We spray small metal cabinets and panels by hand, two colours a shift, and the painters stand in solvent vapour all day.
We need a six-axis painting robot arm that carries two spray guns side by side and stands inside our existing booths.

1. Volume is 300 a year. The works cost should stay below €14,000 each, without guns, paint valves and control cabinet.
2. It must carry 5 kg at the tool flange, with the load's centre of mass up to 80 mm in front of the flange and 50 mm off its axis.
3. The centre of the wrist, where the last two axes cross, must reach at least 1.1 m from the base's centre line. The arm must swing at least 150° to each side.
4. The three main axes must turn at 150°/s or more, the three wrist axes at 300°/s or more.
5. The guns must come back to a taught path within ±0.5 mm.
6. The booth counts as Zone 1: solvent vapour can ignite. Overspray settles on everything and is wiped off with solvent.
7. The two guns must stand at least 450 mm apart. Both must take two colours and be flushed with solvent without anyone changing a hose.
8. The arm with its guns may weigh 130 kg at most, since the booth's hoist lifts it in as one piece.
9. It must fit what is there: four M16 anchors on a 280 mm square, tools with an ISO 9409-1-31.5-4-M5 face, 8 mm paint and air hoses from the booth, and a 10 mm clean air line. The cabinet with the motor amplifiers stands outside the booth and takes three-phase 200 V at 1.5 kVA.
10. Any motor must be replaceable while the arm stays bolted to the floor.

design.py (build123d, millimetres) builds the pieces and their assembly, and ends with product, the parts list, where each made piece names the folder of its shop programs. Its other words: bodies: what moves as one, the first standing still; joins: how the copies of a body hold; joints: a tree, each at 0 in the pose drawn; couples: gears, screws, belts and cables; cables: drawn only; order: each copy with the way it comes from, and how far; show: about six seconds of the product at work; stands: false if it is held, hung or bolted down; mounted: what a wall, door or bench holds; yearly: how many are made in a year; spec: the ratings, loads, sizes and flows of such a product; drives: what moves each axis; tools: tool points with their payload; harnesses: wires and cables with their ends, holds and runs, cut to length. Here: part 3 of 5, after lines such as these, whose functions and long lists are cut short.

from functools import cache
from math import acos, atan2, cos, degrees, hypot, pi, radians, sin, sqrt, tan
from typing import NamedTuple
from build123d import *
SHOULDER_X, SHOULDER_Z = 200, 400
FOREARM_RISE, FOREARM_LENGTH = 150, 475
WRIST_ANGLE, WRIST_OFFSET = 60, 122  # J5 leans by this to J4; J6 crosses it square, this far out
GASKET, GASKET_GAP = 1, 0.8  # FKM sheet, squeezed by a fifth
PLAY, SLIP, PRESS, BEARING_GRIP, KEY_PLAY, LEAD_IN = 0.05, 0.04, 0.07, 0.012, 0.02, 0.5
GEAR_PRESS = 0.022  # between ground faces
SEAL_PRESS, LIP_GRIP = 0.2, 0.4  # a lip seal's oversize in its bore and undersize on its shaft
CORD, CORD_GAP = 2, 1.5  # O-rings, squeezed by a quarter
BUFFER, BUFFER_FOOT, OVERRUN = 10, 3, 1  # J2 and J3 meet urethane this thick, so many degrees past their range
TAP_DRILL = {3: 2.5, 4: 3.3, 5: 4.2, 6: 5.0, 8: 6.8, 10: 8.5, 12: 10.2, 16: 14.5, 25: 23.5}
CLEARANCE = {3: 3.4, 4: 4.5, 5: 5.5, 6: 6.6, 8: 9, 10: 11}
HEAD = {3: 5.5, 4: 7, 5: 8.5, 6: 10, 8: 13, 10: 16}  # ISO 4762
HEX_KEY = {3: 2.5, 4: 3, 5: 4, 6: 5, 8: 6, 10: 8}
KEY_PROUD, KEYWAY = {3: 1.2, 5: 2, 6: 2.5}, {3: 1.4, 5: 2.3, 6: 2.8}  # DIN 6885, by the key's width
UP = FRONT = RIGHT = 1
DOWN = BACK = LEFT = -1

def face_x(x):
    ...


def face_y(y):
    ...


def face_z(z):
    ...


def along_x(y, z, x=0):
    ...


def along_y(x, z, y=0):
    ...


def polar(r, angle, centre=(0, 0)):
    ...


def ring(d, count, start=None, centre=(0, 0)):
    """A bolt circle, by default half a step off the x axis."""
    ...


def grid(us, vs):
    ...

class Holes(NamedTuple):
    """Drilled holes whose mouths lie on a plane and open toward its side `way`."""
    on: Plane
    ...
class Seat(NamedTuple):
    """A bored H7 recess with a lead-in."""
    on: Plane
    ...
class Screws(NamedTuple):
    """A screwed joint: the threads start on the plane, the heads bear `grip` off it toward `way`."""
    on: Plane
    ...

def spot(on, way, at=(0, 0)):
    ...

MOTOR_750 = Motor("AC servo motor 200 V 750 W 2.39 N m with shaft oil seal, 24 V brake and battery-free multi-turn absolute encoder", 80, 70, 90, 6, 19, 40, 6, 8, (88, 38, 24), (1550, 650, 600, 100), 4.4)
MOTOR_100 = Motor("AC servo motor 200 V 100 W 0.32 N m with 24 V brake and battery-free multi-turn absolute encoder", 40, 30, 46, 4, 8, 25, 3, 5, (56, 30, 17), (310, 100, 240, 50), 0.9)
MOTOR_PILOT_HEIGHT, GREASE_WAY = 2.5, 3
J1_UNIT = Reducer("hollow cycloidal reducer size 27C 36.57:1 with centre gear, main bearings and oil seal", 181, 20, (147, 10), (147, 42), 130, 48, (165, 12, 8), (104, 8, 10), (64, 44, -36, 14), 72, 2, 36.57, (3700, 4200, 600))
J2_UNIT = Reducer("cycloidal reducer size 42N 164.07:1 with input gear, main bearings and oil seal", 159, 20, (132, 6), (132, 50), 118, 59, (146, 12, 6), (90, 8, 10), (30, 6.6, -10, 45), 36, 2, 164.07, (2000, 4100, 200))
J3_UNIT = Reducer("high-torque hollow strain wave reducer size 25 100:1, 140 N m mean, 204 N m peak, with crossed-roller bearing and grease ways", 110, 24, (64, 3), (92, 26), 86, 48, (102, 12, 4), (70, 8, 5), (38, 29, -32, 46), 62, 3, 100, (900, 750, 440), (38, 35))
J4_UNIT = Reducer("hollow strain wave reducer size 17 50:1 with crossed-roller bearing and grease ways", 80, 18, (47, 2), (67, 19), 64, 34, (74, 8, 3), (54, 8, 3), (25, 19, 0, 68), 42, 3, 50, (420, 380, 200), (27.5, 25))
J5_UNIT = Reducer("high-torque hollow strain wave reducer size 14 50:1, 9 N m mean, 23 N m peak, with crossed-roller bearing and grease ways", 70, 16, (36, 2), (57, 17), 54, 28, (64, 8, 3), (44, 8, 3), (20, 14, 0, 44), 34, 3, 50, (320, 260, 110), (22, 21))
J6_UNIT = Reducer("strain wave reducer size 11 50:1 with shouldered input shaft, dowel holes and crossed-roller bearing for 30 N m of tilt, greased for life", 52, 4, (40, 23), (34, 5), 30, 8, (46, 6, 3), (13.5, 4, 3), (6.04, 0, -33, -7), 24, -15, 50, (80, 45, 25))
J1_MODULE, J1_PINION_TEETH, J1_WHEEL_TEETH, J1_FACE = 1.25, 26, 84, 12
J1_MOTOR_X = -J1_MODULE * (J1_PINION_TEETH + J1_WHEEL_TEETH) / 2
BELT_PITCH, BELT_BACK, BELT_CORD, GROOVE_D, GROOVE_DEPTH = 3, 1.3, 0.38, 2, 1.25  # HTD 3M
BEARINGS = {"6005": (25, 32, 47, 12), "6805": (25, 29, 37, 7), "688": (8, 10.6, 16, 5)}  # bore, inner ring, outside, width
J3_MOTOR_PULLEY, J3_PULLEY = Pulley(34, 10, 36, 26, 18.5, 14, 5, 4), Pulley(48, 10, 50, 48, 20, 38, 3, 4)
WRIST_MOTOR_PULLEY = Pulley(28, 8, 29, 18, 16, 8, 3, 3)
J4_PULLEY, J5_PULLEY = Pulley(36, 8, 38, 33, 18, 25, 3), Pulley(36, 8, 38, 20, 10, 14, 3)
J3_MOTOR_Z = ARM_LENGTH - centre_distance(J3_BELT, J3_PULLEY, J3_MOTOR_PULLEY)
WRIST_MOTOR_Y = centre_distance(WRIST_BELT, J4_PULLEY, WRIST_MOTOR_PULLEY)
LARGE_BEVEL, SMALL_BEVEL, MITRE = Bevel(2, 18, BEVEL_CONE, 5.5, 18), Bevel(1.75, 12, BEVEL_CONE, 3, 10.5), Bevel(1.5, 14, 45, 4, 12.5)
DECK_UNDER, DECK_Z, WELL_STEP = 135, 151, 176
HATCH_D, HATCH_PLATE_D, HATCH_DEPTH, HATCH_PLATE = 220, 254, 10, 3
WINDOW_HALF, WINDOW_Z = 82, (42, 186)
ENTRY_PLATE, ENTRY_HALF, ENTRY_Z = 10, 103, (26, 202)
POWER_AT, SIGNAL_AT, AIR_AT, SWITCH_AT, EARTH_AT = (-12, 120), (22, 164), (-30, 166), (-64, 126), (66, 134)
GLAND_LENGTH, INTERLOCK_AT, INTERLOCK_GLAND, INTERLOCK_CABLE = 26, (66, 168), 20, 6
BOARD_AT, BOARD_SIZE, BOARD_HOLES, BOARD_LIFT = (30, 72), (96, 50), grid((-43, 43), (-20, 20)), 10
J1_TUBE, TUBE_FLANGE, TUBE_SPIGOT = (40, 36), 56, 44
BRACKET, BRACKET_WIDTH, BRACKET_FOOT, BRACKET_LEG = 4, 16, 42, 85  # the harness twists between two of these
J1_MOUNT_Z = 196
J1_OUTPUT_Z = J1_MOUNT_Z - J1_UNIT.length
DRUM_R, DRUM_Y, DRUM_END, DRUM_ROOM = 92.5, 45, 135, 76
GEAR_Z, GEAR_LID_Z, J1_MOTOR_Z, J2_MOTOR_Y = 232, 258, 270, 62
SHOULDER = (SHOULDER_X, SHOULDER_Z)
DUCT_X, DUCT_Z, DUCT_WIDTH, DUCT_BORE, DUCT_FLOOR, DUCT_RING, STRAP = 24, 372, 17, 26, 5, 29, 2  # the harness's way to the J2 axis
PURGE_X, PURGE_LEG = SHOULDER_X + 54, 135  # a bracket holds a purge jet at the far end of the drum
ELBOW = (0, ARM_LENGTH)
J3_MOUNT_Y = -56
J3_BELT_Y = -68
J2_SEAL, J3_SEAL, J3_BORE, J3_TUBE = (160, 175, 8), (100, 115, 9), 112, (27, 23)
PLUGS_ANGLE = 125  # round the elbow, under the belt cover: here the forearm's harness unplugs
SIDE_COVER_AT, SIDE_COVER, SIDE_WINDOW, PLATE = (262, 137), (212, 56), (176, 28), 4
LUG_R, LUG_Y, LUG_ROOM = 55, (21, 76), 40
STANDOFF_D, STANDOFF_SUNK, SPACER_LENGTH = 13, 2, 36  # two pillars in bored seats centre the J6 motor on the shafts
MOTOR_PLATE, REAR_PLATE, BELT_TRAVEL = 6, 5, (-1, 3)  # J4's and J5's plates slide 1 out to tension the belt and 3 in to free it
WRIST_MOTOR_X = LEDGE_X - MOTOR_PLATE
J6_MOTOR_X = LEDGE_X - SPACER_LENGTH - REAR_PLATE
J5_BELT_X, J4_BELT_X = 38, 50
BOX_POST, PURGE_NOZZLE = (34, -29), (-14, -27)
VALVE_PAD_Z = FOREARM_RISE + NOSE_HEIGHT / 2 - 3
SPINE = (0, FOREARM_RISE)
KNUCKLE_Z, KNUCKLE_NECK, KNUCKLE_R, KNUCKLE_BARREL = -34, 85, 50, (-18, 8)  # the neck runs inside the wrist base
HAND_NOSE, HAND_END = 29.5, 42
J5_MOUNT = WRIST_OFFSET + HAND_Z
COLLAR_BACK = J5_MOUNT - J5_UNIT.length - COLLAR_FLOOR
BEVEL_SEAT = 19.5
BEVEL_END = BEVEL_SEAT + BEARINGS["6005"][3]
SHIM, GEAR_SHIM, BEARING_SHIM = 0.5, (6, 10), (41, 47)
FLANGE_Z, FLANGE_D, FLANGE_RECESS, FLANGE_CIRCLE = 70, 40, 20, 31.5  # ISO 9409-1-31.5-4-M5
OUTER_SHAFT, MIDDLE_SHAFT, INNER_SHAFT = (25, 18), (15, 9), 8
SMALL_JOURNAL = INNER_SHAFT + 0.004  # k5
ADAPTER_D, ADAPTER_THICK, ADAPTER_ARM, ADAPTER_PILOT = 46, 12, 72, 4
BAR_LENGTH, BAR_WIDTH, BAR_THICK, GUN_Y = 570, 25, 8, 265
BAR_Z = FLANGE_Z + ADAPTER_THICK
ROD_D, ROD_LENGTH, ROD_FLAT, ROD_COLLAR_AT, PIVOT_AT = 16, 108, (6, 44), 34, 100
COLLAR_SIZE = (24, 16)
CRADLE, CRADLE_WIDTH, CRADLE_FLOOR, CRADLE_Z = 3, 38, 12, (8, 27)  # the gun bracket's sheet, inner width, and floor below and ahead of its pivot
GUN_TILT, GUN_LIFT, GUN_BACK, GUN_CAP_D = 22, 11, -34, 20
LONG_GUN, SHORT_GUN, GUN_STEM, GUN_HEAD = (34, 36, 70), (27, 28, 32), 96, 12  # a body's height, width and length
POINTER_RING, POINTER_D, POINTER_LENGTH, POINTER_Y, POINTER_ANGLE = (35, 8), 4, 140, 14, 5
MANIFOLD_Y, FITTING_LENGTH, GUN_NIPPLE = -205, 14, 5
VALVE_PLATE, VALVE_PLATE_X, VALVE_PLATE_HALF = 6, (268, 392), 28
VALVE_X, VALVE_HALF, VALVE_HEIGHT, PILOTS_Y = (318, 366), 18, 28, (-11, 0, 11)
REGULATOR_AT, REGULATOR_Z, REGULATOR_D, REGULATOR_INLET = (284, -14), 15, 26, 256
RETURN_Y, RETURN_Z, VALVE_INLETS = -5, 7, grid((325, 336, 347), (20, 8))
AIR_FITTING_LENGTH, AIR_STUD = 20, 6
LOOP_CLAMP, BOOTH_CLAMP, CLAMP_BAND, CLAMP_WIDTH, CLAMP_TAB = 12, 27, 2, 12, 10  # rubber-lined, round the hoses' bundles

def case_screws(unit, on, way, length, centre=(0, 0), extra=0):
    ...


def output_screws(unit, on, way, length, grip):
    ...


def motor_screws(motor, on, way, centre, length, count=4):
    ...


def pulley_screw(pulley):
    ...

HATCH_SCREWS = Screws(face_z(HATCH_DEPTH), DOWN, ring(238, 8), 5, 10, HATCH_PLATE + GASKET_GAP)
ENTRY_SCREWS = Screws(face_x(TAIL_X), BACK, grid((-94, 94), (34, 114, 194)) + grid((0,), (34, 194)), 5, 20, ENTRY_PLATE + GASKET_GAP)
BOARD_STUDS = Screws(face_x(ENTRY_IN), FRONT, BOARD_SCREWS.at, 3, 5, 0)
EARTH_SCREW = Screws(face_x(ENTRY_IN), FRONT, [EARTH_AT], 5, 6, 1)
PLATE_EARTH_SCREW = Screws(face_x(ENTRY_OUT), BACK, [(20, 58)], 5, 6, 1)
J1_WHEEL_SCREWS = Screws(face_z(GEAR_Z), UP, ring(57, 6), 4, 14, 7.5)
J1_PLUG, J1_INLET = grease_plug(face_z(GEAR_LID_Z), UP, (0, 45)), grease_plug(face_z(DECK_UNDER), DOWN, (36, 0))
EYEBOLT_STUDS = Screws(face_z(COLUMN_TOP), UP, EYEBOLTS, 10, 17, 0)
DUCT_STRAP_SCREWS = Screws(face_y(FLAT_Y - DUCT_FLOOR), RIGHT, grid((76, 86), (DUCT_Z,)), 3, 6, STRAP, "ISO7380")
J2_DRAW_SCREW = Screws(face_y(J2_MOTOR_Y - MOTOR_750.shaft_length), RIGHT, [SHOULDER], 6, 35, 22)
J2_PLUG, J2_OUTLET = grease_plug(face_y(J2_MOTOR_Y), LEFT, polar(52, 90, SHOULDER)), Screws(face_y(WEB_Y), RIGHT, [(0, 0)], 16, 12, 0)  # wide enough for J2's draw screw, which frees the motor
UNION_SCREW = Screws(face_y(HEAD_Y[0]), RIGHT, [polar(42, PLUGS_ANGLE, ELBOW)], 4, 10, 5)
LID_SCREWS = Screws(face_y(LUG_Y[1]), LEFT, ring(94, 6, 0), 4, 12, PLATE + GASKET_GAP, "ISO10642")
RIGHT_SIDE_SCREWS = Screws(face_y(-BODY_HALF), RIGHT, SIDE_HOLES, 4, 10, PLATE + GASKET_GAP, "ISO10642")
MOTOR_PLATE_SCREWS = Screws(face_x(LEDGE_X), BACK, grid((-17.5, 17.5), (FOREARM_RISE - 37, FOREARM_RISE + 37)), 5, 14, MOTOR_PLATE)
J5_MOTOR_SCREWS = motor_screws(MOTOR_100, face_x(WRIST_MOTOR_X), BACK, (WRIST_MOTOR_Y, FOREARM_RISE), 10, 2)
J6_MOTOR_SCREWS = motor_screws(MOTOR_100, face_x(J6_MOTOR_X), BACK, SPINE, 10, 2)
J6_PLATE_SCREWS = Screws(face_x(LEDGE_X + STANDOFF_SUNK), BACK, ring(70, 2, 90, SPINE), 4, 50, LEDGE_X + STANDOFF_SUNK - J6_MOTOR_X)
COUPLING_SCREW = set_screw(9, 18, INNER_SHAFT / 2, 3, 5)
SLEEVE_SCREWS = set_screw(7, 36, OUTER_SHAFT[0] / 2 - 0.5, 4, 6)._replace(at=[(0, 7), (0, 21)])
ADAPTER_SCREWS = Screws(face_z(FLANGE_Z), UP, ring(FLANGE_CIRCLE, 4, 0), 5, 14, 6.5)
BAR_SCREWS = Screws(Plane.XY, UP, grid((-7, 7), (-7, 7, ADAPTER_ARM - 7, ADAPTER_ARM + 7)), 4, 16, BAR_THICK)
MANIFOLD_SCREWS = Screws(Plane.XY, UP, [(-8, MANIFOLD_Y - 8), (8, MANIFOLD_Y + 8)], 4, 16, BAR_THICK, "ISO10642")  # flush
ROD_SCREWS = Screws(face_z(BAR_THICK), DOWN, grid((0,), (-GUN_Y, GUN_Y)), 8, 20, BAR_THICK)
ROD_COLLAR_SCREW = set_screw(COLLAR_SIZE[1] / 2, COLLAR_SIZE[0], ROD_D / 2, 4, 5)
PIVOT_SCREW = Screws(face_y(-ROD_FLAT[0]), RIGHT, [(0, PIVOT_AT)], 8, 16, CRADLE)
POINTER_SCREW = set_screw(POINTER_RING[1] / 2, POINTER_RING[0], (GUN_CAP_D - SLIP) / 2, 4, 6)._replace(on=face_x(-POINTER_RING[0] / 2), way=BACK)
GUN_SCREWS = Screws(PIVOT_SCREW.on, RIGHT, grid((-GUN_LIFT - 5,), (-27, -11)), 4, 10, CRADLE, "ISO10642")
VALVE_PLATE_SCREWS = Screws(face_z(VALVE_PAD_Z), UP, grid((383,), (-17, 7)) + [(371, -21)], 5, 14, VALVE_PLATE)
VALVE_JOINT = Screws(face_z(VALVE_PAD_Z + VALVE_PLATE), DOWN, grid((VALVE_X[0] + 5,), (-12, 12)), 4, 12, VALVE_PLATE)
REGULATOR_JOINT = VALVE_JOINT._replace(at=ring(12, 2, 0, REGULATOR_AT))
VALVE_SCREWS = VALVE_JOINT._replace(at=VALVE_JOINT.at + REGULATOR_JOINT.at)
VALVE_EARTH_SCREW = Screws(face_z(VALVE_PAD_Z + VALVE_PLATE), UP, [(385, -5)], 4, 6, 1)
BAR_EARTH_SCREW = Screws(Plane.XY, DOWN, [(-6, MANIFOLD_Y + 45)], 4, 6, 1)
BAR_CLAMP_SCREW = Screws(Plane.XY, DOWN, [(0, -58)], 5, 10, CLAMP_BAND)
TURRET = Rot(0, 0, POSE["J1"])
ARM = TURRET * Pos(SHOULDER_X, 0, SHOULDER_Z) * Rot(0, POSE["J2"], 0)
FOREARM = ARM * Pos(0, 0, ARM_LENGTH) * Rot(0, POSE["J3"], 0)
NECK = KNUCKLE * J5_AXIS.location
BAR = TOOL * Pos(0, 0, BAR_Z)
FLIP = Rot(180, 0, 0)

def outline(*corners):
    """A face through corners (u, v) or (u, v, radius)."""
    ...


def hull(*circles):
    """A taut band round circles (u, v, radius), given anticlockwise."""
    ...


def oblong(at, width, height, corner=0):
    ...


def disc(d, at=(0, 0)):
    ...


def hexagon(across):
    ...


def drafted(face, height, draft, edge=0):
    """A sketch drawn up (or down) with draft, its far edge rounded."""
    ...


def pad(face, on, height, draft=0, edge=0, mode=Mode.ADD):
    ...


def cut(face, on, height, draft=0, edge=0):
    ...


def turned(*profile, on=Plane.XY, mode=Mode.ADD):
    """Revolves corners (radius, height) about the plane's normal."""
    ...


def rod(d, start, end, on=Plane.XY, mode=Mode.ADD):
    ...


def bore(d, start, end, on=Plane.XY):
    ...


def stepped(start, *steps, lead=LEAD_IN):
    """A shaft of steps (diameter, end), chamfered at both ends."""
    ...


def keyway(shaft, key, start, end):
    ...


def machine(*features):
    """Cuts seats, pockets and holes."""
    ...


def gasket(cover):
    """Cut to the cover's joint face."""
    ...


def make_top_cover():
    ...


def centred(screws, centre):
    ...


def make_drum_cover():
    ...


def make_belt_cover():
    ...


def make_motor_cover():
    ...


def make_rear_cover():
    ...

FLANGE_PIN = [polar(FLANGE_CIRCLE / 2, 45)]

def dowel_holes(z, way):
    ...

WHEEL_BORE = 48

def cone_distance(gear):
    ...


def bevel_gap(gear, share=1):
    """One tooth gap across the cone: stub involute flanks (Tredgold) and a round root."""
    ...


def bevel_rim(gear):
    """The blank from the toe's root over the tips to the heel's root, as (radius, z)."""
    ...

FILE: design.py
def bevel_teeth(gear):
    ends = [bevel_gap(gear, share) for share in (0.97 - gear.face / cone_distance(gear), 1.03)]
    gap = Solid.make_loft([Wire([*edges, Edge.make_line(edges[-1] @ 1, edges[0] @ 0)]) for edges in ends], True)
    with PolarLocations(0, gear.teeth):
        add(gap, mode=Mode.SUBTRACT)


LARGE_BEVEL_BORE, SMALL_BEVEL_BORE, SMALL_BEVEL_HUB, SHAFT_TIP = 13, 6, 12, 6  # the hub is measured over its shim
MITRE_HUB, MITRE_TIP = 16, 9
LARGE_BEVEL_HUB, SMALL_BEARING_SEAT = 25 + BEARING_GRIP, 16 - BEARING_GRIP  # m5 for the 6005, N7 for the 688


def large_bevel_blank():
    rim, back, end = bevel_rim(LARGE_BEVEL), -LARGE_BEVEL.back, -BEVEL_END
    r, hub, seat = LARGE_BEVEL_BORE / 2, LARGE_BEVEL_HUB / 2, SMALL_BEARING_SEAT / 2
    with BuildPart() as part:
        turned(*rim, (rim[-1][0], back), (15, back), (15, -BEVEL_SEAT), (hub, -BEVEL_SEAT), (hub, end + LEAD_IN), (hub - LEAD_IN, end), (r, end),
               (r, -SMALL_BEVEL_HUB - 5), (seat, -SMALL_BEVEL_HUB - 5), (seat, -SMALL_BEVEL_HUB - 0.3), (seat + 0.3, -SMALL_BEVEL_HUB), (rim[0][0], -SMALL_BEVEL_HUB))
    return part.part


def small_bevel_blank(gear, hub):
    rim, back, r = bevel_rim(gear), -gear.back, SMALL_BEVEL_BORE / 2
    with BuildPart() as part:
        turned(*rim, (rim[-1][0], back), (5.1, back), (5.1, SHIM - hub), (r, SHIM - hub), (r, rim[0][1]))
    return part.part


def make_large_bevel():
    with BuildPart() as part:
        add(large_bevel_blank())
        bevel_teeth(LARGE_BEVEL)
    return part.part


def make_small_bevel():
    with BuildPart() as part:
        add(small_bevel_blank(SMALL_BEVEL, SMALL_BEVEL_HUB))
        bevel_teeth(SMALL_BEVEL)
    return part.part


def make_mitre_gear():
    with BuildPart() as part:
        add(small_bevel_blank(MITRE, MITRE_HUB))
        bevel_teeth(MITRE)
    return part.part


def pulley_blank(p):
    with BuildPart() as part:
        stepped(0, (2 * p.radius, p.width), (p.flange, p.width + 1), (p.hub, p.length), lead=0.3)
        machine(Seat(Plane.XY, DOWN, p.bore, p.length))
    return part.part


def groove_radius(p):
    return p.radius - GROOVE_DEPTH + GROOVE_D / 2


def make_pulley(p):
    r = groove_radius(p)
    with BuildPart() as part:
        add(pulley_blank(p))
        with PolarLocations(0, p.teeth):
            add(drafted(hull((r, 0, GROOVE_D / 2), (r + 2, 0, GROOVE_D / 2)), p.width, 0), mode=Mode.SUBTRACT)
        keyway(p.bore, p.key, 0, p.length)
        if p.set_screw:
            machine(pulley_screw(p).tapped(7))
    return part.part


def make_elbow_motor_pulley():
    return make_pulley(J3_MOTOR_PULLEY)


def make_elbow_pulley():
    return make_pulley(J3_PULLEY)


def make_wrist_motor_pulley():
    return make_pulley(WRIST_MOTOR_PULLEY)


def make_outer_pulley():
    return make_pulley(J4_PULLEY)


def make_middle_pulley():
    return make_pulley(J5_PULLEY)


# The three drive shafts are measured along the forearm's x.
OUTER_SHAFT_X = (J4_BELT_X - 3, FOREARM_LENGTH + KNUCKLE_Z - J4_UNIT.shaft[3])
MIDDLE_SHAFT_X = (J5_BELT_X - 5, FOREARM_LENGTH - LARGE_BEVEL.back)
INNER_SHAFT_X = (J6_MOTOR_X + MOTOR_100.shaft_length + 2, FOREARM_LENGTH - SHAFT_TIP)
KEY, KEY_LENGTH, KEY_DEPTH, FLAT_DEPTH, FLAT_LENGTH = 3, 8, 1.8, 0.5, 8
KEY_ENDS = {"outer": J4_BELT_X + 9, "middle": J5_BELT_X + 7, "inner": INNER_SHAFT_X[0] + 9, "sleeve": OUTER_SHAFT_X[1] - 3, "quill": J5_MOUNT - 6}
CIRCLIPS = {25: (23.9, 1.2), 14: (13.4, 1)}  # DIN 471: groove, thickness
OUTER_CLIPS_X = (J4_BELT_X - 1.3, J4_BELT_X + J4_PULLEY.length)
OUTER_BEARING_X = OUTER_CLIPS_X[1] + CIRCLIPS[25][1] + 0.05
MIDDLE_CLIP_X = J5_BELT_X + J5_PULLEY.width - J5_PULLEY.length - 1.1
GUIDE_D, GUIDE_X, GUIDE_LENGTH = 10, MIDDLE_SHAFT_X[1] - 70, 10  # a bush in the middle shaft lifts the inner shaft's whirling speed to twice its top speed
BUSH_D, BUSH_X = 19, (OUTER_SHAFT_X[0] + 14, OUTER_SHAFT_X[0] + 26)


def key_seat(d, start, end):
    cut(hull((0, start - 3, KEY / 2), (0, end - KEY / 2, KEY / 2)), face_x(d / 2 - KEY_DEPTH), 4)


def closed_key_seat(d, end):
    key_seat(d, end - KEY_LENGTH + KEY / 2 + 3, end)


def clip_groove(d, z):
    groove, thick = CIRCLIPS[d]
    turned((groove / 2, z), (d, z), (d, z + thick + 0.1), (groove / 2, z + thick + 0.1), mode=Mode.SUBTRACT)


def flat(d, z):
    cut(oblong((0, z), d, FLAT_LENGTH), face_y(d / 2 - FLAT_DEPTH), -2)


def make_outer_shaft():
    (d, inside), (start, end) = OUTER_SHAFT, OUTER_SHAFT_X
    with BuildPart() as part:
        stepped(start, (d - 0.02, end))
        bore(inside, start, end)
        bore(BUSH_D, start, BUSH_X[1])
        for x in OUTER_CLIPS_X:
            clip_groove(d, x)
        key_seat(d, start, KEY_ENDS["outer"])
        closed_key_seat(d, KEY_ENDS["sleeve"])
        flat(d, end - 7)
    return part.part


def make_middle_shaft():
    (d, inside), (start, end) = MIDDLE_SHAFT, MIDDLE_SHAFT_X
    with BuildPart() as part:
        stepped(start, (J5_PULLEY.bore - 0.02, J5_BELT_X + J5_PULLEY.width), (d, FOREARM_LENGTH - BEVEL_END), (LARGE_BEVEL_BORE + GEAR_PRESS, end))
        bore(inside, start, end)
        bore(GUIDE_D, GUIDE_X - 1, end)
        clip_groove(J5_PULLEY.bore, MIDDLE_CLIP_X)
        key_seat(J5_PULLEY.bore, start, KEY_ENDS["middle"])
    return part.part

def make_inner_shaft():
    (start, end), shoulder = INNER_SHAFT_X, FOREARM_LENGTH - SMALL_BEVEL_HUB
    with BuildPart() as part:
        stepped(start, (INNER_SHAFT - 0.02, shoulder - 6), (SMALL_JOURNAL, shoulder), (SMALL_BEVEL_BORE + GEAR_PRESS, end))
        key_seat(INNER_SHAFT, start, KEY_ENDS["inner"])
    return part.part


def make_cross_shaft():
    seat = SMALL_BEVEL_BORE + GEAR_PRESS
    with BuildPart() as part:
        stepped(SHAFT_TIP, (seat, SMALL_BEVEL_HUB), (SMALL_JOURNAL, WRIST_OFFSET - MITRE_HUB), (seat, WRIST_OFFSET - MITRE_TIP))
    return part.part


QUILL_FLOAT = 0.8


def make_quill():
    """Hollow shaft from the large bevel gear to the J5 reducer, in which it slides on its key as the gear is shimmed."""
    start, end = LARGE_BEVEL.back, WRIST_OFFSET - MITRE_HUB
    with BuildPart() as part:
        stepped(start, (LARGE_BEVEL_BORE + GEAR_PRESS, BEVEL_END), (J5_UNIT.shaft[1] - SLIP, J5_MOUNT + QUILL_FLOAT), (19.5, end))
        bore(MIDDLE_SHAFT[1], start, end)
        machine(Seat(face_z(end), UP, SMALL_BEARING_SEAT, 5))
        closed_key_seat(J5_UNIT.shaft[1], KEY_ENDS["quill"])
    return part.part


def make_shaft_sleeve():
    with BuildPart() as part:
        stepped(0, (36, 28))
        machine(Seat(face_z(28), UP, OUTER_SHAFT[0], 28), SLEEVE_SCREWS.tapped(7))
        keyway(OUTER_SHAFT[0], KEY, 0, 28)
    return part.part


def make_coupling():
    with BuildPart() as part:
        stepped(0, (18, 30))
        machine(Seat(face_z(30), UP, INNER_SHAFT, 30))
        keyway(INNER_SHAFT, KEY, 0, 30)
        machine(COUPLING_SCREW.tapped(7))
    return part.part


def make_motor_standoff():
    length = SPACER_LENGTH + 2 * STANDOFF_SUNK
    with BuildPart() as part:
        stepped(0, (STANDOFF_D - 0.02, length))
        bore(CLEARANCE[4], 0, length)
    return part.part


def make_bearing_spacer():
    low, high = BEVEL_END + SHIM, COLLAR_BACK
    with BuildPart() as part:
        turned((20.5, low), (23, low), (23.4, low + 0.4), (23.4, low + 3), (28.6, low + 5), (28.6, high), (25.6, high), (25.6, high - 4), (20.5, high - 6))
    return part.part


def make_swivel_tube():
    """Keeps the J1 grease from the harness; it is pressed into the base, onto an O-ring."""
    with BuildPart() as part:
        stepped(DECK_UNDER, (TUBE_SPIGOT + PRESS, J1_OUTPUT_Z - 3), (TUBE_FLANGE, J1_OUTPUT_Z - 0.2), (J1_TUBE[0], GEAR_LID_Z + 2), lead=0.8)
        bore(J1_TUBE[1], DECK_UNDER, GEAR_LID_Z + 2)
    return part.part


def make_elbow_tube():
    """Keeps the harness off the J3 reducer's running shaft."""
    with BuildPart() as part:
        stepped(0, (J3_TUBE[0], 82), (28 + PRESS, 94))
        bore(J3_TUBE[1], 0, 94)
    return part.part


# ================================================================ plates and brackets
def pierce(d, points):
    machine(Holes(Plane.XY, DOWN, points, d, 10))


def through(screws, thickness):
    return screws.at_z(thickness).tapped(thickness)


def make_hatch_plate():
    with BuildPart() as part:
        rod(HATCH_PLATE_D, 0, HATCH_PLATE)
        pierce(CLEARANCE[5], HATCH_SCREWS.at)
    return part.part


def frame_gasket(outer, inner, screws):
    with BuildPart() as part:
        pad(outer, Plane.XY, GASKET)
        cut(inner, Plane.XY, GASKET)
        pierce(CLEARANCE[screws.d], screws.at)
    return part.part


def make_hatch_gasket():
    return frame_gasket(disc(HATCH_PLATE_D), disc(HATCH_D + 2), HATCH_SCREWS)


def entry_outline():
    return oblong((0, sum(ENTRY_Z) / 2), 2 * ENTRY_HALF, ENTRY_Z[1] - ENTRY_Z[0], 6)


RELIEF_AT = (-66, 166)
ENTRY_HOLES = [  # only the glands and ports go through to the pressurised side
    PLATE_EARTH_SCREW.at_z(0, DOWN).tapped(), *[s.at_z(ENTRY_PLATE).tapped() for s in (BOARD_STUDS, EARTH_SCREW)],
    *[through(Screws(Plane.XY, UP, places, d, 0, 0), ENTRY_PLATE) for d, places in ((12, [AIR_AT, SWITCH_AT, RELIEF_AT]), (16, [INTERLOCK_AT]), (25, [POWER_AT, SIGNAL_AT]))],
    Holes(face_z(ENTRY_PLATE), UP, ENTRY_SCREWS.at, CLEARANCE[5], ENTRY_PLATE)]


def make_entry_plate():
    with BuildPart() as part:
        pad(entry_outline(), Plane.XY, ENTRY_PLATE)
        machine(*ENTRY_HOLES)
    return part.part


def make_entry_gasket():
    return frame_gasket(entry_outline(), oblong((0, sum(WINDOW_Z) / 2), 2 * WINDOW_HALF, WINDOW_Z[1] - WINDOW_Z[0], 10), ENTRY_SCREWS)


SIDE_JOINT = centred(RIGHT_SIDE_SCREWS, SIDE_COVER_AT).at_z(-GASKET_GAP)
LID_JOINT, LID_D = LID_SCREWS.at_z(-GASKET_GAP), 108


def make_side_cover():
    with BuildPart() as part:
        pad(oblong((0, 0), *SIDE_COVER, 6), Plane.XY, PLATE)
        machine(SIDE_JOINT.clear(), SIDE_JOINT.countersunk())
    return part.part


def make_side_gasket():
    return frame_gasket(oblong((0, 0), *SIDE_COVER, 6), oblong((0, 0), *SIDE_WINDOW, 10), SIDE_JOINT)


def make_elbow_lid():
    with BuildPart() as part:
        rod(LID_D, 0, PLATE)
        machine(LID_JOINT.clear(), LID_JOINT.countersunk())
    return part.part


def make_lid_gasket():
    return frame_gasket(disc(LID_D - 2), disc(2 * LUG_ROOM), LID_JOINT)


def make_top_gasket():
    return gasket(make_top_cover())


def make_drum_gasket():
    return gasket(make_drum_cover())


def make_belt_gasket():
    return gasket(make_belt_cover())


def make_motor_gasket():
    return gasket(make_motor_cover())


def make_rear_gasket():
    return gasket(make_rear_cover())


MOTOR_PLATE_TAPS = [through(centred(J5_MOTOR_SCREWS, SPINE), MOTOR_PLATE)]
REAR_PLATE_TAPS = [through(s, REAR_PLATE) for s in (centred(J6_MOTOR_SCREWS, SPINE), Screws(Plane.XY, UP, [BOX_POST], 4, 0, 0), Screws(Plane.XY, UP, [PURGE_NOZZLE], 5, 0, 0))]


def make_motor_plate():  # slides on its slots to tension the belt, and leads the motor's heat to the casting
    half = [(64, 22, 4), (29.5, 22, 3), (29.5, 44.5, 4), (9.5, 44.5, 3), (9.5, 27, 3), (17, 22, 4)]
    with BuildPart() as part:
        pad(outline(*half, *[(u, -v, r) for u, v, r in half[::-1]]), Plane.XY, MOTOR_PLATE)
        pierce(MOTOR_100.pilot + 0.4, [(WRIST_MOTOR_Y, 0)])
        for u, v in centred(MOTOR_PLATE_SCREWS, SPINE).at[2:]:
            cut(hull(*[(u + end, v, CLEARANCE[5] / 2) for end in BELT_TRAVEL]), Plane.XY, MOTOR_PLATE)
        machine(*MOTOR_PLATE_TAPS)
    return part.part


REAR_PLATE_PILOT = Seat(face_z(REAR_PLATE), UP, MOTOR_100.pilot, REAR_PLATE, lead=0)
REAR_PLATE_SEATS = [Seat(face_z(REAR_PLATE), UP, STANDOFF_D, STANDOFF_SUNK, p) for p in centred(J6_PLATE_SCREWS, SPINE).at]
REAR_PLATE_HOLES = Holes(face_z(REAR_PLATE), UP, [s.at for s in REAR_PLATE_SEATS], CLEARANCE[4], REAR_PLATE)


def rear_plate_blank():
    with BuildPart() as part:
        pad(outline((21, 22, 3), (9, 26, 3), (9, 44, 7), (-9, 44, 7), (-9, 26, 3), (-21, 22, 3), (-21, -34, 4), (-9, -34, 2), (-9, -44, 7), (9, -44, 7), (9, -34, 2),
                    (39, -34, 4), (39, -24, 4), (21, -24, 2)), Plane.XY, REAR_PLATE)
        pierce(MOTOR_100.pilot - 3, [(0, 0)])
    return part.part


def make_rear_motor_plate():  # takes the J6 motor's pilot; the tongue carries a tie post
    with BuildPart() as part:
        add(rear_plate_blank())
        machine(REAR_PLATE_PILOT, *REAR_PLATE_SEATS, REAR_PLATE_HOLES, *REAR_PLATE_TAPS)
        machine(Seat(Plane.XY, DOWN, MOTOR_100.pilot, MOTOR_PILOT_HEIGHT))  # the motor's lead-in
    return part.part


BRACKET_HOLES, TIE_NOTCH, TIE_NOTCH_AT = grid((-34, -22), (0,)), (5, 6), 8


def angle_bracket(leg):
    t = BRACKET
    pad(outline((-BRACKET_FOOT, 0), (0, 0, 2 * t), (0, leg), (-t, leg), (-t, t, t), (-BRACKET_FOOT, t)), face_y(BRACKET_WIDTH / 2), BRACKET_WIDTH)
    pierce(CLEARANCE[4], BRACKET_HOLES)


def make_cable_bracket():
    with BuildPart() as part:
        angle_bracket(BRACKET_LEG)
        for side in (-1, 1):
            cut(oblong((side * BRACKET_WIDTH / 2, BRACKET_LEG - TIE_NOTCH_AT), *TIE_NOTCH), face_x(-BRACKET), BRACKET)
    return part.part


JET_THREAD = Screws(face_x(-BRACKET), BACK, [(0, PURGE_LEG - BRACKET_WIDTH / 2)], 5, 0, 0).tapped(BRACKET)


def make_purge_bracket():
    with BuildPart() as part:
        angle_bracket(PURGE_LEG)
        machine(JET_THREAD)
    return part.part


def make_duct_strap():
    with BuildPart() as part:
        pad(oblong((92, DUCT_Z), 44, 10, 3), Plane.XY, STRAP)
        pierce(CLEARANCE[3], DUCT_STRAP_SCREWS.at)
    return part.part


def make_encoder_board():
    with BuildPart() as part:
        pad(oblong((0, 0), *BOARD_SIZE), Plane.XY, 1.6)
        pierce(3.2, BOARD_HOLES)
    return part.part


# ================================================================ paint equipment
ADAPTER_BACK_HOLES = [ADAPTER_SCREWS.clear(), Holes(face_z(FLANGE_Z), DOWN, FLANGE_PIN, 5.1, 6)]
ADAPTER_FRONT_HOLES = [ADAPTER_SCREWS.sunk(ADAPTER_THICK - ADAPTER_SCREWS.grip), BAR_SCREWS.at_z(BAR_Z).tapped()]


def adapter_outline():
    length = ADAPTER_ARM + BAR_WIDTH / 2
    with BuildSketch() as plan:
        Circle(ADAPTER_D / 2)
        add(oblong((0, length / 2), BAR_WIDTH, length, 3))
        fillet(plan.vertices().filter_by_position(Axis.Y, 1, ADAPTER_D / 2), 10)
    return plan.face()


def make_tool_adapter():  # a flat plate, whose arm lies behind the bar
    with BuildPart() as part:
        stepped(FLANGE_Z - ADAPTER_PILOT, (FLANGE_RECESS - SLIP, FLANGE_Z + 1))
        pad(adapter_outline(), face_z(FLANGE_Z), ADAPTER_THICK)
        machine(*ADAPTER_BACK_HOLES, *ADAPTER_FRONT_HOLES)
    return part.part


BAR_HOLES = [Holes(face_z(BAR_THICK), UP, BAR_SCREWS.at, CLEARANCE[4], BAR_THICK), Holes(face_z(BAR_THICK), UP, ROD_SCREWS.at, CLEARANCE[8], BAR_THICK),
             through(BAR_EARTH_SCREW, BAR_THICK), through(BAR_CLAMP_SCREW, BAR_THICK)]


def make_gun_bar():
    with BuildPart() as part:
        pad(oblong((0, 0), BAR_WIDTH, BAR_LENGTH), Plane.XY, BAR_THICK)
        machine(*BAR_HOLES, MANIFOLD_SCREWS.clear(), MANIFOLD_SCREWS.countersunk())
    return part.part


MANIFOLD_THREADS = centred(MANIFOLD_SCREWS, (0, MANIFOLD_Y)).tapped()
MANIFOLD_LENGTH, CHANNELS = 38, [(-32, 5), (-19, 10), (-6, 5)]  # height and thread: trigger air, spray air, paint
MANIFOLD_PORTS = [Holes(on, way, [(0, z)], TAP_DRILL[d], BAR_WIDTH / 2 + 0.5, d, 6 if d == 5 else 8.5)
                  for on, way in ((face_y(BAR_WIDTH / 2), LEFT), (face_y(-BAR_WIDTH / 2), RIGHT), (face_x(-BAR_WIDTH / 2), BACK)) for z, d in CHANNELS]


def make_manifold():  # shares paint and air between the guns; behind the bar, far enough out to pass the knuckle
    with BuildPart() as part:
        pad(oblong((0, 0), BAR_WIDTH, BAR_WIDTH), Plane.XY, -MANIFOLD_LENGTH)
        machine(MANIFOLD_THREADS, *MANIFOLD_PORTS)
    return part.part


ROD_THREAD = ROD_SCREWS.at_z(0, DOWN)._replace(at=[(0, 0)]).tapped()


def make_gun_rod():
    with BuildPart() as part:
        stepped(0, (ROD_D - SLIP, ROD_LENGTH), lead=1)
        cut(oblong((0, ROD_LENGTH - ROD_FLAT[1] / 2), ROD_D, ROD_FLAT[1]), face_y(-ROD_FLAT[0]), ROD_D)
        machine(ROD_THREAD, PIVOT_SCREW.tapped(ROD_D))
    return part.part


def make_rod_collar():
    with BuildPart() as part:
        stepped(0, COLLAR_SIZE)
        machine(Seat(face_z(COLLAR_SIZE[1]), UP, ROD_D, COLLAR_SIZE[1]), ROD_COLLAR_SCREW.tapped(7))
    return part.part


CRADLE_Y = CRADLE_WIDTH / 2 - ROD_FLAT[0]
CRADLE_CHEEK = [(-4, CRADLE_Z[1], 4), (-23, 5, 8), (-34, -23, 7), (0, -23, 8), (8, -8, 8), (8, CRADLE_Z[0])]  # x and z from the pivot
CRADLE_PIVOT, CRADLE_JOINT = PIVOT_SCREW._replace(at=[(0, 0)]), GUN_SCREWS._replace(on=Plane(Rot(0, GUN_TILT, 0) * GUN_SCREWS.on.location))


def make_gun_bracket():
    """A cradle whose cheeks guard the gun; the pivot screw squeezes one against the rod's flat at the tilt that is set."""
    half, under = CRADLE_WIDTH / 2, CRADLE_FLOOR + CRADLE
    leg = [(CRADLE_FLOOR, half, CRADLE), (-40, half), (-40, half + CRADLE), (under, half + CRADLE, 2 * CRADLE)]
    with BuildPart() as part:
        pad(outline(*leg, *[(c[0], -c[1], *c[2:]) for c in leg[::-1]]), spot(face_z(-40), UP, (0, CRADLE_Y)), 80)
        pad(outline(*CRADLE_CHEEK, *[(under + 1, z) for z in CRADLE_Z]), face_y(50), 100, mode=Mode.INTERSECT)
        machine(CRADLE_PIVOT.clear(), CRADLE_JOINT.clear(), CRADLE_JOINT.countersunk())
    return part.part


POINTER_AXES = [Plane(Pos(0, side * POINTER_Y, 0.5) * Rot(side * POINTER_ANGLE, 0, 0)) for side in (-1, 1)]
POINTER_HOLES = [Holes(axis.offset(POINTER_RING[1]), UP, [(0, 0)], POINTER_D + 0.1, POINTER_RING[1] + 1) for axis in POINTER_AXES]


def make_pointer_ring():
    """Holds the pointer on the air cap while a path is taught: the rods' tips meet at the spraying distance."""
    with BuildPart() as part:
        stepped(0, POINTER_RING)
        machine(Seat(face_z(POINTER_RING[1]), UP, GUN_CAP_D, POINTER_RING[1]), *POINTER_HOLES, POINTER_SCREW.tapped(10))
    return part.part


def make_pointer_rod():
    r = POINTER_D / 2
    with BuildPart() as part:
        turned((0, 0), (r - LEAD_IN, 0), (r, LEAD_IN), (r, POINTER_LENGTH - 10), (0.7, POINTER_LENGTH), (0, POINTER_LENGTH))
    return part.part


def make_valve_plate():
    (back, front), half = VALVE_PLATE_X, VALVE_PLATE_HALF
    with BuildPart() as part:
        pad(outline((back, -half, 8), (front, -half, 12), (front, half, 12), (VALVE_X[0], half, 12), (back, 0, 8)), Plane.XY, VALVE_PLATE)
        pierce(CLEARANCE[5], VALVE_PLATE_SCREWS.at)
        pierce(CLEARANCE[4], VALVE_SCREWS.at)
        machine(through(VALVE_EARTH_SCREW, VALVE_PLATE))
    return part.part


# ================================================================ bought parts
def socket_z(m):
    return -m.lengths[0] - 8


def motor_section(m):
    """A square whose corners are relieved for the screws."""
    half, relief = m.square / 2, m.circle / sqrt(8) - HEAD[m.screw] / 2 - 0.4
    quarter = [(half, relief), (relief, relief, HEAD[m.screw] / 2), (relief, half)]
    half_turn = quarter + [(-c[1], c[0], *c[2:]) for c in quarter]
    return outline(*half_turn, *[(-c[0], -c[1], *c[2:]) for c in half_turn])


def motor_holes(m):
    screws = motor_screws(m, Plane.XY, UP, (0, 0), 0)
    return screws.tapped(m.flange) if m.tapped else screws._replace(way=DOWN).clear()


def make_motor_stator(m):
    with BuildPart() as part:
        pad(oblong((0, 0), m.square, m.square, m.square / 8), Plane.XY, -m.flange)
        pad(motor_section(m), face_z(-m.flange), m.flange - m.lengths[0])
        stepped(-1, (m.pilot - SLIP, MOTOR_PILOT_HEIGHT))
        bore(m.shaft + 2 * PLAY, -m.lengths[0], MOTOR_PILOT_HEIGHT)
        bore(m.square / 2 + 1, 12 - m.lengths[0] - PLAY, PLAY - 14)
        machine(motor_holes(m))
    return part.part


ROTOR_THREAD = J2_DRAW_SCREW.at_z(MOTOR_750.shaft_length)._replace(at=[(0, 0)]).tapped()


def make_motor_rotor(m):
    brake = -m.lengths[0] - m.lengths[1]
    with BuildPart() as part:
        stepped(brake - 8, (m.shaft - 0.02, brake + 3), (0.6 * m.square, brake + 6), (m.shaft - 0.02, 12 - m.lengths[0]), (m.square / 2, -14), (m.shaft - 0.02, m.shaft_length))
        pad(hull((0, 8 + m.key / 2, m.key / 2 - 0.01), (0, m.shaft_length - 1 - m.key / 2, m.key / 2 - 0.01)), face_x(0), m.shaft / 2 + KEY_PROUD[m.key])
        if m is MOTOR_750:
            machine(ROTOR_THREAD)
    return part.part


SOCKET_Y, SOCKET_PROUD = 6.2, 1


def make_motor_brake(m):
    """With the motor's two sockets: power and brake at +y, encoder at -y."""
    end = -m.lengths[0] - m.lengths[1]
    with BuildPart() as part:
        pad(motor_section(m), face_z(end), m.lengths[1])
        pad(oblong((0, socket_z(m)), 24, 14, 1), face_x(m.square / 2), SOCKET_PROUD)
        cut(oblong((SOCKET_Y, socket_z(m)), 7.4, 10.4), face_x(m.square / 2 + SOCKET_PROUD), -6.5)
        cut(oblong((-SOCKET_Y, socket_z(m)), 5.5, 8.5), face_x(m.square / 2 + SOCKET_PROUD), -5)
        bore(m.shaft + 1, end, -m.lengths[0])
        bore(0.6 * m.square + 2, end + 2.8, end + 6.2)
    return part.part


def make_motor_encoder(m):
    start = -m.lengths[0] - m.lengths[1]
    with BuildPart() as part:
        pad(disc(20 + 0.4 * m.square), face_z(start), -m.lengths[2], edge=3)
        bore(m.shaft + 1, start - 9, start)
    return part.part


def output_holes(u):
    depth = min(2.2 * u.output_bolts[2] + 2, 16)
    return output_screws(u, face_z(u.length), UP, 0, 0).tapped(depth)


def make_reducer_case(u):
    inside, race = u.shaft[0] / 2 + PLAY, u.output / 2 + PLAY
    pilot, low, r = (u.pilot[0] - SLIP) / 2, -u.pilot[1], u.d / 2
    with BuildPart() as part:
        turned((inside, low), (pilot - 0.3, low), (pilot, low + 0.3), (pilot, 0), (r, 0), (r, u.flange), (u.body[0] / 2, u.flange), (u.body[0] / 2, u.body[1]), (race, u.body[1]),
               (race, u.floor + 9), (race + 1.5, u.floor + 7.5), (race, u.floor + 6), (race, u.floor), (inside, u.floor))
        machine(case_screws(u, Plane.XY, UP, 0).clear())
        if u is J4_UNIT:  # its pilot holds a bearing's outer ring and clears the inner
            bore(u.pilot[0] - 6, low, low + 1)
        if u.grease:
            bore(GREASE_WAY, 0, u.floor, spot(Plane.XY, UP, (0, -u.grease[0])))
    return part.part


def make_reducer_output(u):
    inside, r, low = u.shaft[0] / 2 + PLAY, (u.output - SLIP) / 2, u.floor + 0.5
    mouth = [(inside, u.shaft[3] + 1), (21.5, u.shaft[3] + 1), (21.5, u.length)] if u is J1_UNIT else [(inside, u.length)]
    with BuildPart() as part:
        turned(*mouth, (r - 0.3, u.length), (r, u.length - 0.3), (r, u.floor + 9), (r + 1.5, u.floor + 7.5), (r, u.floor + 6), (r, low),
               (u.cam / 2 + PLAY, low), (u.cam / 2 + PLAY, u.floor + 7), (inside, u.floor + 7))
        machine(output_holes(u))
        if u is J1_UNIT:  # the grease's way up to the gears
            bore(6, u.floor, u.length, spot(Plane.XY, UP, J1_INLET.at[0]))
        if u.grease:  # the teeth's room, drawn empty, and the way out of its far end
            radius, height = u.grease
            bore(2 * radius + GREASE_WAY + 1, low, u.floor + 7)
            bore(GREASE_WAY, low, height + 2, spot(Plane.XY, UP, (0, radius)))
            bore(GREASE_WAY - 0.5, radius, r + 1, along_y(0, height))
        if u is J6_UNIT:
            machine(dowel_holes(u.length, UP))
    return part.part


J1_INPUT_HOLES = J1_WHEEL_SCREWS.at_z(J1_UNIT.shaft[2], DOWN).tapped()


def make_reducer_input(u):
    d, inside, start, end = u.shaft
    with BuildPart() as part:
        stepped(start, (d - 0.02, u.floor + PLAY), (u.cam, u.floor + 7 - PLAY), (d - 0.02, end), lead=0.3)
        if u is J1_UNIT:
            rod(WHEEL_BORE - SLIP, start - 5, start)
            machine(J1_INPUT_HOLES)
        if u is J2_UNIT:
            seat = DRUM_Y - J2_MOTOR_Y + MOTOR_750.shaft_length
            bore(MOTOR_750.shaft, start, seat)
            keyway(MOTOR_750.shaft, MOTOR_750.key, start, seat)
        if u is J3_UNIT:
            pad(hull((0, start + 3, 1.49), (0, start + 17, 1.49)), face_x(0), d / 2 + KEY_PROUD[3])
        if u is J4_UNIT:
            pad(hull((0, end - 10, 1.49), (0, end - 4, 1.49)), face_x(0), -d / 2 - KEY_PROUD[3])
            flat(d, end - 7)
        if u is J5_UNIT:
            cut(oblong((-inside / 2, 0), 2 * KEYWAY[KEY], KEY + KEY_PLAY), face_z(start), 18)
        if u is J6_UNIT:  # the mitre gear's shoulder
            rod(INNER_SHAFT, MITRE_HUB - HAND_END, -u.pilot[1] - 0.5)
        if inside:
            bore(inside, start - 5, end)
    return part.part


def make_screw(standard, d, length):
    with BuildPart() as part:
        rod(d, -length, 0)
        top, key = 0, round(0.62 * d * 2) / 2
        if standard == "ISO4762":
            top, key = d, HEX_KEY[d]
            rod(HEAD[d], 0, d)
        elif standard == "ISO7380":
            top = 0.55 * d
            turned((0, 0), (0.95 * d, 0), (0.95 * d, 0.1 * d), (0.5 * d, top), (0, top))
        elif standard == "ISO10642":
            turned((0, 0), (1.12 * d, 0), (0, -1.12 * d))
        else:
            key = d / 2
        cut(hexagon(key), face_z(top), -0.45 * d)
    return part.part


def make_ring(inside, outside, width):
    with BuildPart() as part:
        rod(outside, 0, width)
        bore(inside, 0, width)
    return part.part


def make_inner_ring(size):
    inside, middle, _, width = BEARINGS[size]
    return make_ring(inside, middle, width)


def make_outer_ring(size):
    _, middle, outside, width = BEARINGS[size]
    return make_ring(middle + 2 * PLAY, outside, width)


def make_lip_seal(shaft, outside, width):
    r, wall, lip, rim = shaft / 2, (outside - shaft) / 8, (shaft - LIP_GRIP) / 2, (outside + SEAL_PRESS) / 2
    with BuildPart() as part:
        turned((r + wall, 0), (rim, 0), (rim, width), (rim - wall, width), (rim - wall, 1.2), (r + 2 * wall, 1.2), (r + wall, width - 0.5), (lip, width - 0.5), (lip, width - 1.5))
    return part.part


def make_belt(a, b, distance, width):
    """Round pulley a at the origin and b on +x; its teeth are left out."""
    with BuildPart() as part:
        pad(hull((0, 0, a.radius + BELT_BACK), (distance, 0, b.radius + BELT_BACK)), Plane.XY, width)
        cut(hull((0, 0, a.radius), (distance, 0, b.radius)), Plane.XY, width)
    return part.part


def make_pin(d, length):
    with BuildPart() as part:
        stepped(0, (d, length))
    return part.part


def make_key():
    with BuildPart() as part:
        pad(hull((0, KEY / 2 - KEY_LENGTH, KEY / 2), (0, -KEY / 2, KEY / 2)), face_x(-KEY_DEPTH), KEY)
    return part.part


def make_circlip(d):
    groove, thick = CIRCLIPS[d]
    with BuildPart() as part:
        add(make_ring(groove, d + 4, thick))
        cut(oblong((-d / 2, 0), d / 2, 2), Plane.XY, thick)
    return part.part


def standoff_thread(d, length):
    return Screws(face_z(length), UP, [(0, 0)], d, 0, 0).tapped(2 * d)


def make_standoff(d, length, stud):
    with BuildPart() as part:
        pad(hexagon(HEAD[d]), Plane.XY, length)
        rod(d, -stud, 0)
        machine(standoff_thread(d, length))
    return part.part


def make_supply_gland():
    """The supply cable is potted in it core by core, so nothing can be unplugged in the booth; drawn with its potting."""
    with BuildPart() as part:
        pad(hexagon(36), Plane.XY, 8)
        stepped(-ENTRY_PLATE - 6, (25, 2), (34, 12), (39, GLAND_LENGTH), lead=1.5)
    return part.part


def make_interlock_gland():
    with BuildPart() as part:
        pad(hexagon(20), Plane.XY, 5)
        stepped(-ENTRY_PLATE, (16, 2), (19, INTERLOCK_GLAND), lead=1)
        bore(INTERLOCK_CABLE, -ENTRY_PLATE, INTERLOCK_GLAND)
    return part.part


def make_port_part(across, body, length, inside=6):
    """A fitting, switch or valve on an M12 stud."""
    with BuildPart() as part:
        pad(hexagon(across), Plane.XY, 7)
        stepped(-ENTRY_PLATE - 1, (12, 3), (body, length), lead=1)
        bore(inside, -ENTRY_PLATE - 1, length)
    return part.part


FLOW_CONTACT = 12


def make_relief_valve():
    with BuildPart() as part:
        add(make_port_part(24, 22, 16))
        add(make_ring(6, 10, FLOW_CONTACT).moved(Pos(0, 0, -ENTRY_PLATE - FLOW_CONTACT)))  # its flow contact
    return part.part


def make_hose_fitting():
    with BuildPart() as part:
        pad(hexagon(9), Plane.XY, 9)
        stepped(-PLATE, (5, 1), (8, FITTING_LENGTH))
        bore(2.5, -PLATE, FITTING_LENGTH)
    return part.part


JET_LENGTH, JET_PORTS, UNION_LENGTH, UNION_AXIS = 26, grid((-5, 5), (0,)), 28, (9, 5)


def make_purge_jet():
    """The purge air comes in at one port and goes on at the other; a quarter of it leaves through the stud."""
    with BuildPart() as part:
        pad(hexagon(9), Plane.XY, 7)
        stepped(-BRACKET, (5, 1))
        pad(hull(*[(*p, 4.5) for p in JET_PORTS]), face_z(7), JET_LENGTH - 7)
        machine(Holes(face_z(JET_LENGTH), UP, JET_PORTS, 2.5, 17))
        bore(2, JET_PORTS[0][0], JET_PORTS[1][0], along_x(0, 11))
        bore(0.9, -BRACKET, 11)
    return part.part

def make_hose_union():
    with BuildPart() as part:
        tube = along_x(*UNION_AXIS)
        rod(9, -UNION_LENGTH / 2, UNION_LENGTH / 2, tube)
        pad(hull((0, 0, 4), (0, UNION_AXIS[0] - 2, 4)), Plane.XY, UNION_SCREW.grip)
        bore(2.5, -UNION_LENGTH / 2, UNION_LENGTH / 2, tube)
        pierce(CLEARANCE[4], [(0, 0)])
    return part.part


def make_air_fitting(tube):
    with BuildPart() as part:
        pad(hexagon(13), Plane.XY, 8)
        stepped(-AIR_STUD, (10, 1), (tube + 4.5, AIR_FITTING_LENGTH))
        bore(tube - 2, -AIR_STUD, AIR_FITTING_LENGTH)
    return part.part


def clamp_eye(d):
    return d / 2 + CLAMP_TAB, d / 2 + CLAMP_BAND


def make_hose_clamp(d):
    """Band and lining are drawn as one."""
    with BuildPart() as part:
        eye = along_x(*clamp_eye(d))
        rod(d + 2 * CLAMP_BAND, -CLAMP_WIDTH / 2, CLAMP_WIDTH / 2, eye)
        half = CLAMP_WIDTH / 2
        pad(outline((-half, -half, 4), (half, -half, 4), (half, eye.origin.Y), (-half, eye.origin.Y)), Plane.XY, CLAMP_BAND)
        bore(d, -half, half, eye)
        pierce(CLEARANCE[5], [(0, 0)])
    return part.part


def make_o_ring(inside):
    with BuildPart() as part:
        Torus((inside + CORD) / 2, CORD / 2)
    return part.part


def make_eyebolt():  # DIN 580 M10
    with BuildPart() as part:
        turned((0, 0), (12.5, 0), (12.5, 3), (9, 8), (0, 8))
        with Locations(face_y(0).location * Pos(0, 23)):
            Torus(17.25, 4.75)
        rod(EYEBOLT_STUDS.d, -EYEBOLT_STUDS.length, 0)
    return part.part


def make_outlet_plug():  # DIN 908 M16x1.5
    with BuildPart() as part:
        stepped(-J2_OUTLET.length, (J2_OUTLET.d, 0), (21, 3))
        cut(hexagon(8), face_z(3), -7.5)
    return part.part


def make_buffer(size, holes):
    """Urethane, bonded to a steel foot that its screws clamp; drawn as one."""
    with BuildPart() as part:
        pad(oblong((0, 0), *size, 2), Plane.XY, BUFFER)
        machine(Holes(face_z(BUFFER), UP, holes, 10, BUFFER - BUFFER_FOOT))
        pierce(CLEARANCE[5], holes)
    return part.part


def gun_axis(size):
    """From the back of a gun's body toward its nozzle."""
    return spot(face_z(GUN_BACK), UP, (-GUN_LIFT - size[0] / 2, size[1] / 2 - ROD_FLAT[0]))


LONG_AXIS, SHORT_AXIS = gun_axis(LONG_GUN), gun_axis(SHORT_GUN)
LONG_PORTS, SHORT_PORTS = [polar(11, angle) for angle in (180, 270, 0)], ring(15, 3, 60)  # trigger air, atomising air, paint


def gun_block(size):
    u, v = size[0] / 2, size[1] / 2
    pad(outline((u, -v), (u, v), (-u, v, 11), (-u, -v, 11)), gun_axis(size), size[2], edge=2)
    machine(GUN_SCREWS.tapped())


def make_gun_body():
    with BuildPart() as part:
        gun_block(LONG_GUN)
        for p in LONG_PORTS:
            pad(disc(7, p), LONG_AXIS, -GUN_NIPPLE)
    return part.part


def make_gun_cap():
    r = (GUN_CAP_D - SLIP) / 2
    with BuildPart() as part:
        turned((0, 0), (r, 0), (r, 18), (8, 21), (3, 21), (2, 23), (0, 23))
        for side in (-1, 1):
            pad(oblong((side * 7, 0), 5, 7, 1.5), face_z(17), 10, 6)
        bore(1.2, 10, 23)
    return part.part


def make_gun_stem():
    """Sets the needle's stroke."""
    with BuildPart() as part:
        stepped(-GUN_STEM, (8, 12 - GUN_STEM), (5, -14), (10, 0))
    return part.part


def make_gun_knob():
    """Sets the fan air."""
    with BuildPart() as part:
        stepped(0, (7, 3), (11, 9), lead=1)
    return part.part


def make_short_gun_body():
    with BuildPart() as part:
        gun_block(SHORT_GUN)
        for p in SHORT_PORTS:
            pad(disc(7, p), SHORT_AXIS, -GUN_NIPPLE)
    return part.part


def make_short_gun_head():
    with BuildPart() as part:
        stepped(0, (23, GUN_HEAD), lead=1)
    return part.part


def make_short_gun_cap():
    with BuildPart() as part:
        turned((0, 0), (8, 0), (8, 6), (6, 8), (2.5, 8), (1.5, 10), (0, 10))
        for side in (-1, 1):
            pad(oblong((side * 5, 0), 3.5, 5, 1.2), face_z(5), 7, 6)
        bore(0.8, 4, 10)
    return part.part


def make_colour_valve():
    """Four air-piloted valves let two colours, solvent or air into one gallery; trigger air, spray air and the regulated paint pass through beside it."""
    (back, front), middle = VALVE_X, VALVE_HEIGHT / 2
    with BuildPart() as part:
        pad(oblong(((back + front) / 2, 0), front - back, 2 * VALVE_HALF, 2), Plane.XY, VALVE_HEIGHT, edge=1)
        for x in (back + 11, back + 31):
            for on in (spot(face_z(VALVE_HEIGHT), UP, (x, -6)), spot(face_y(-VALVE_HALF), RIGHT, (x, middle))):
                turned((0, 0), (8.5, 0), (8.5, 13, 3), (3, 13), (3, 18), (0, 18), on=on)
        for p in VALVE_INLETS:
            rod(9, VALVE_HALF, VALVE_HALF + 5, along_y(*p))
        machine(VALVE_JOINT.at_z(0, DOWN).tapped())
    return part.part


def make_push_fitting():
    with BuildPart() as part:
        stepped(0, (8, 6), (10, 10))
        bore(4, 2, 10)
    return part.part


def make_valve_outlet():
    with BuildPart() as part:
        pad(hexagon(10), Plane.XY, 21)
        rod(8, 0, 62, along_x(0, 15))
        for x in (16, 44):
            pad(hexagon(11), along_x(0, 15, x), 12)
        bore(6, 10, 62, along_x(0, 15))
    return part.part


def make_regulator():
    (x, y), r = REGULATOR_AT, REGULATOR_D / 2
    with BuildPart() as part:
        pad(oblong(REGULATOR_AT, 22, 16, 3), Plane.XY, 12)
        turned((0, REGULATOR_INLET), (5, REGULATOR_INLET), (5, x - 14), (r, x - 9), (r, x + 9, 4), (4, x + 11), (4, x + 19), (0, x + 19), on=along_x(y, REGULATOR_Z))
        rod(8, y, RETURN_Y, along_y(x, RETURN_Z))
        machine(REGULATOR_JOINT.at_z(0, DOWN).tapped())
    return part.part


# ================================================================ placing
def at(on, way=UP, point=(0, 0)):
    return spot(on, way, point).location


def lift(z):
    return Pos(0, 0, z)


def spin(angle):
    return Rot(0, 0, angle)


GROUND = Location()
SHAFTS = FOREARM * along_x(*SPINE).location
MOTOR_AT = {
    "J1": TURRET * at(face_z(J1_MOTOR_Z), DOWN, (J1_MOTOR_X, 0)) * spin(-90),
    "J2": TURRET * at(face_y(J2_MOTOR_Y), RIGHT, SHOULDER) * spin(180),
    "J3": ARM * at(face_y(J3_MOUNT_Y), RIGHT, (0, J3_MOTOR_Z)) * spin(-90),
    "J4": SHAFTS * Pos(-WRIST_MOTOR_Y, 0, WRIST_MOTOR_X) * spin(-90),
    "J5": SHAFTS * Pos(WRIST_MOTOR_Y, 0, WRIST_MOTOR_X) * spin(-90),
    "J6": SHAFTS * lift(J6_MOTOR_X) * spin(-90)}
PINION_AT = TURRET * Pos(J1_MOTOR_X, 0, GEAR_Z - 1) * spin(180 / J1_PINION_TEETH)
J1_ROTOR_AT = PINION_AT * lift(J1_MOTOR_Z - GEAR_Z + 1) * FLIP
J1_UNIT_AT, J2_UNIT_AT, J3_UNIT_AT = lift(J1_MOUNT_Z) * FLIP, TURRET * at(face_y(DRUM_Y), RIGHT, SHOULDER), ARM * at(face_y(J3_MOUNT_Y), LEFT, ELBOW)
J4_UNIT_AT, J5_UNIT_AT = lift(KNUCKLE_Z) * FLIP, NECK * lift(J5_MOUNT) * FLIP * spin(180)
J3_PULLEY_AT = ARM * at(face_y(J3_BELT_Y), RIGHT, ELBOW)
J3_MOTOR_PULLEY_AT = MOTOR_AT["J3"] * lift(J3_MOUNT_Y - J3_BELT_Y + J3_MOTOR_PULLEY.width) * FLIP
J4_MOTOR_PULLEY_AT = MOTOR_AT["J4"] * lift(J4_BELT_X + WRIST_MOTOR_PULLEY.width - WRIST_MOTOR_X) * FLIP
J5_MOTOR_PULLEY_AT = MOTOR_AT["J5"] * lift(J5_BELT_X - WRIST_MOTOR_X)
COUPLING_AT, SLEEVE_AT = MOTOR_AT["J6"] * lift(7), SHAFTS * lift(OUTER_SHAFT_X[1] - 14)
RODS_AT = [BAR * Pos(0, y, BAR_THICK) for y in (-GUN_Y, GUN_Y)]
COLLARS_AT, CRADLES_AT = ([p * lift(z) for p in RODS_AT] for z in (ROD_COLLAR_AT, PIVOT_AT))
GUNS_AT = [p * Rot(0, GUN_TILT, 0) for p in CRADLES_AT]
LONG_BACK_AT, POINTER_AT = (GUNS_AT[0] * at(LONG_AXIS.offset(z)) for z in (0, LONG_GUN[2]))
SHORT_BACK_AT = GUNS_AT[1] * at(SHORT_AXIS)
NOZZLE_AT = SHAFTS * Pos(*PURGE_NOZZLE, J6_MOTOR_X) * FLIP
PURGE_BRACKET_AT = TURRET * Plane((PURGE_X, J2_MOTOR_Y, SHOULDER_Z - BRACKET_HOLES[1][0]), (0, 0, 1), (0, 1, 0)).location
JET_AT = PURGE_BRACKET_AT * at(JET_THREAD.on, BACK, JET_THREAD.at[0]) * spin(90)
UNION_AT = ARM * at(UNION_SCREW.on, RIGHT, UNION_SCREW.at[0]) * spin(PLUGS_ANGLE - 90)
VALVES_AT = FOREARM * lift(VALVE_PAD_Z + VALVE_PLATE)
PILOTS_AT = [VALVES_AT * along_x(y, 11, VALVE_X[1]).location for y in PILOTS_Y] + [VALVES_AT * along_y(VALVE_X[1] - 7, 8, VALVE_HALF).location]
OUTLET_AT = VALVES_AT * Pos(VALVE_X[1] - 7, 11, VALVE_HEIGHT) * spin(20)
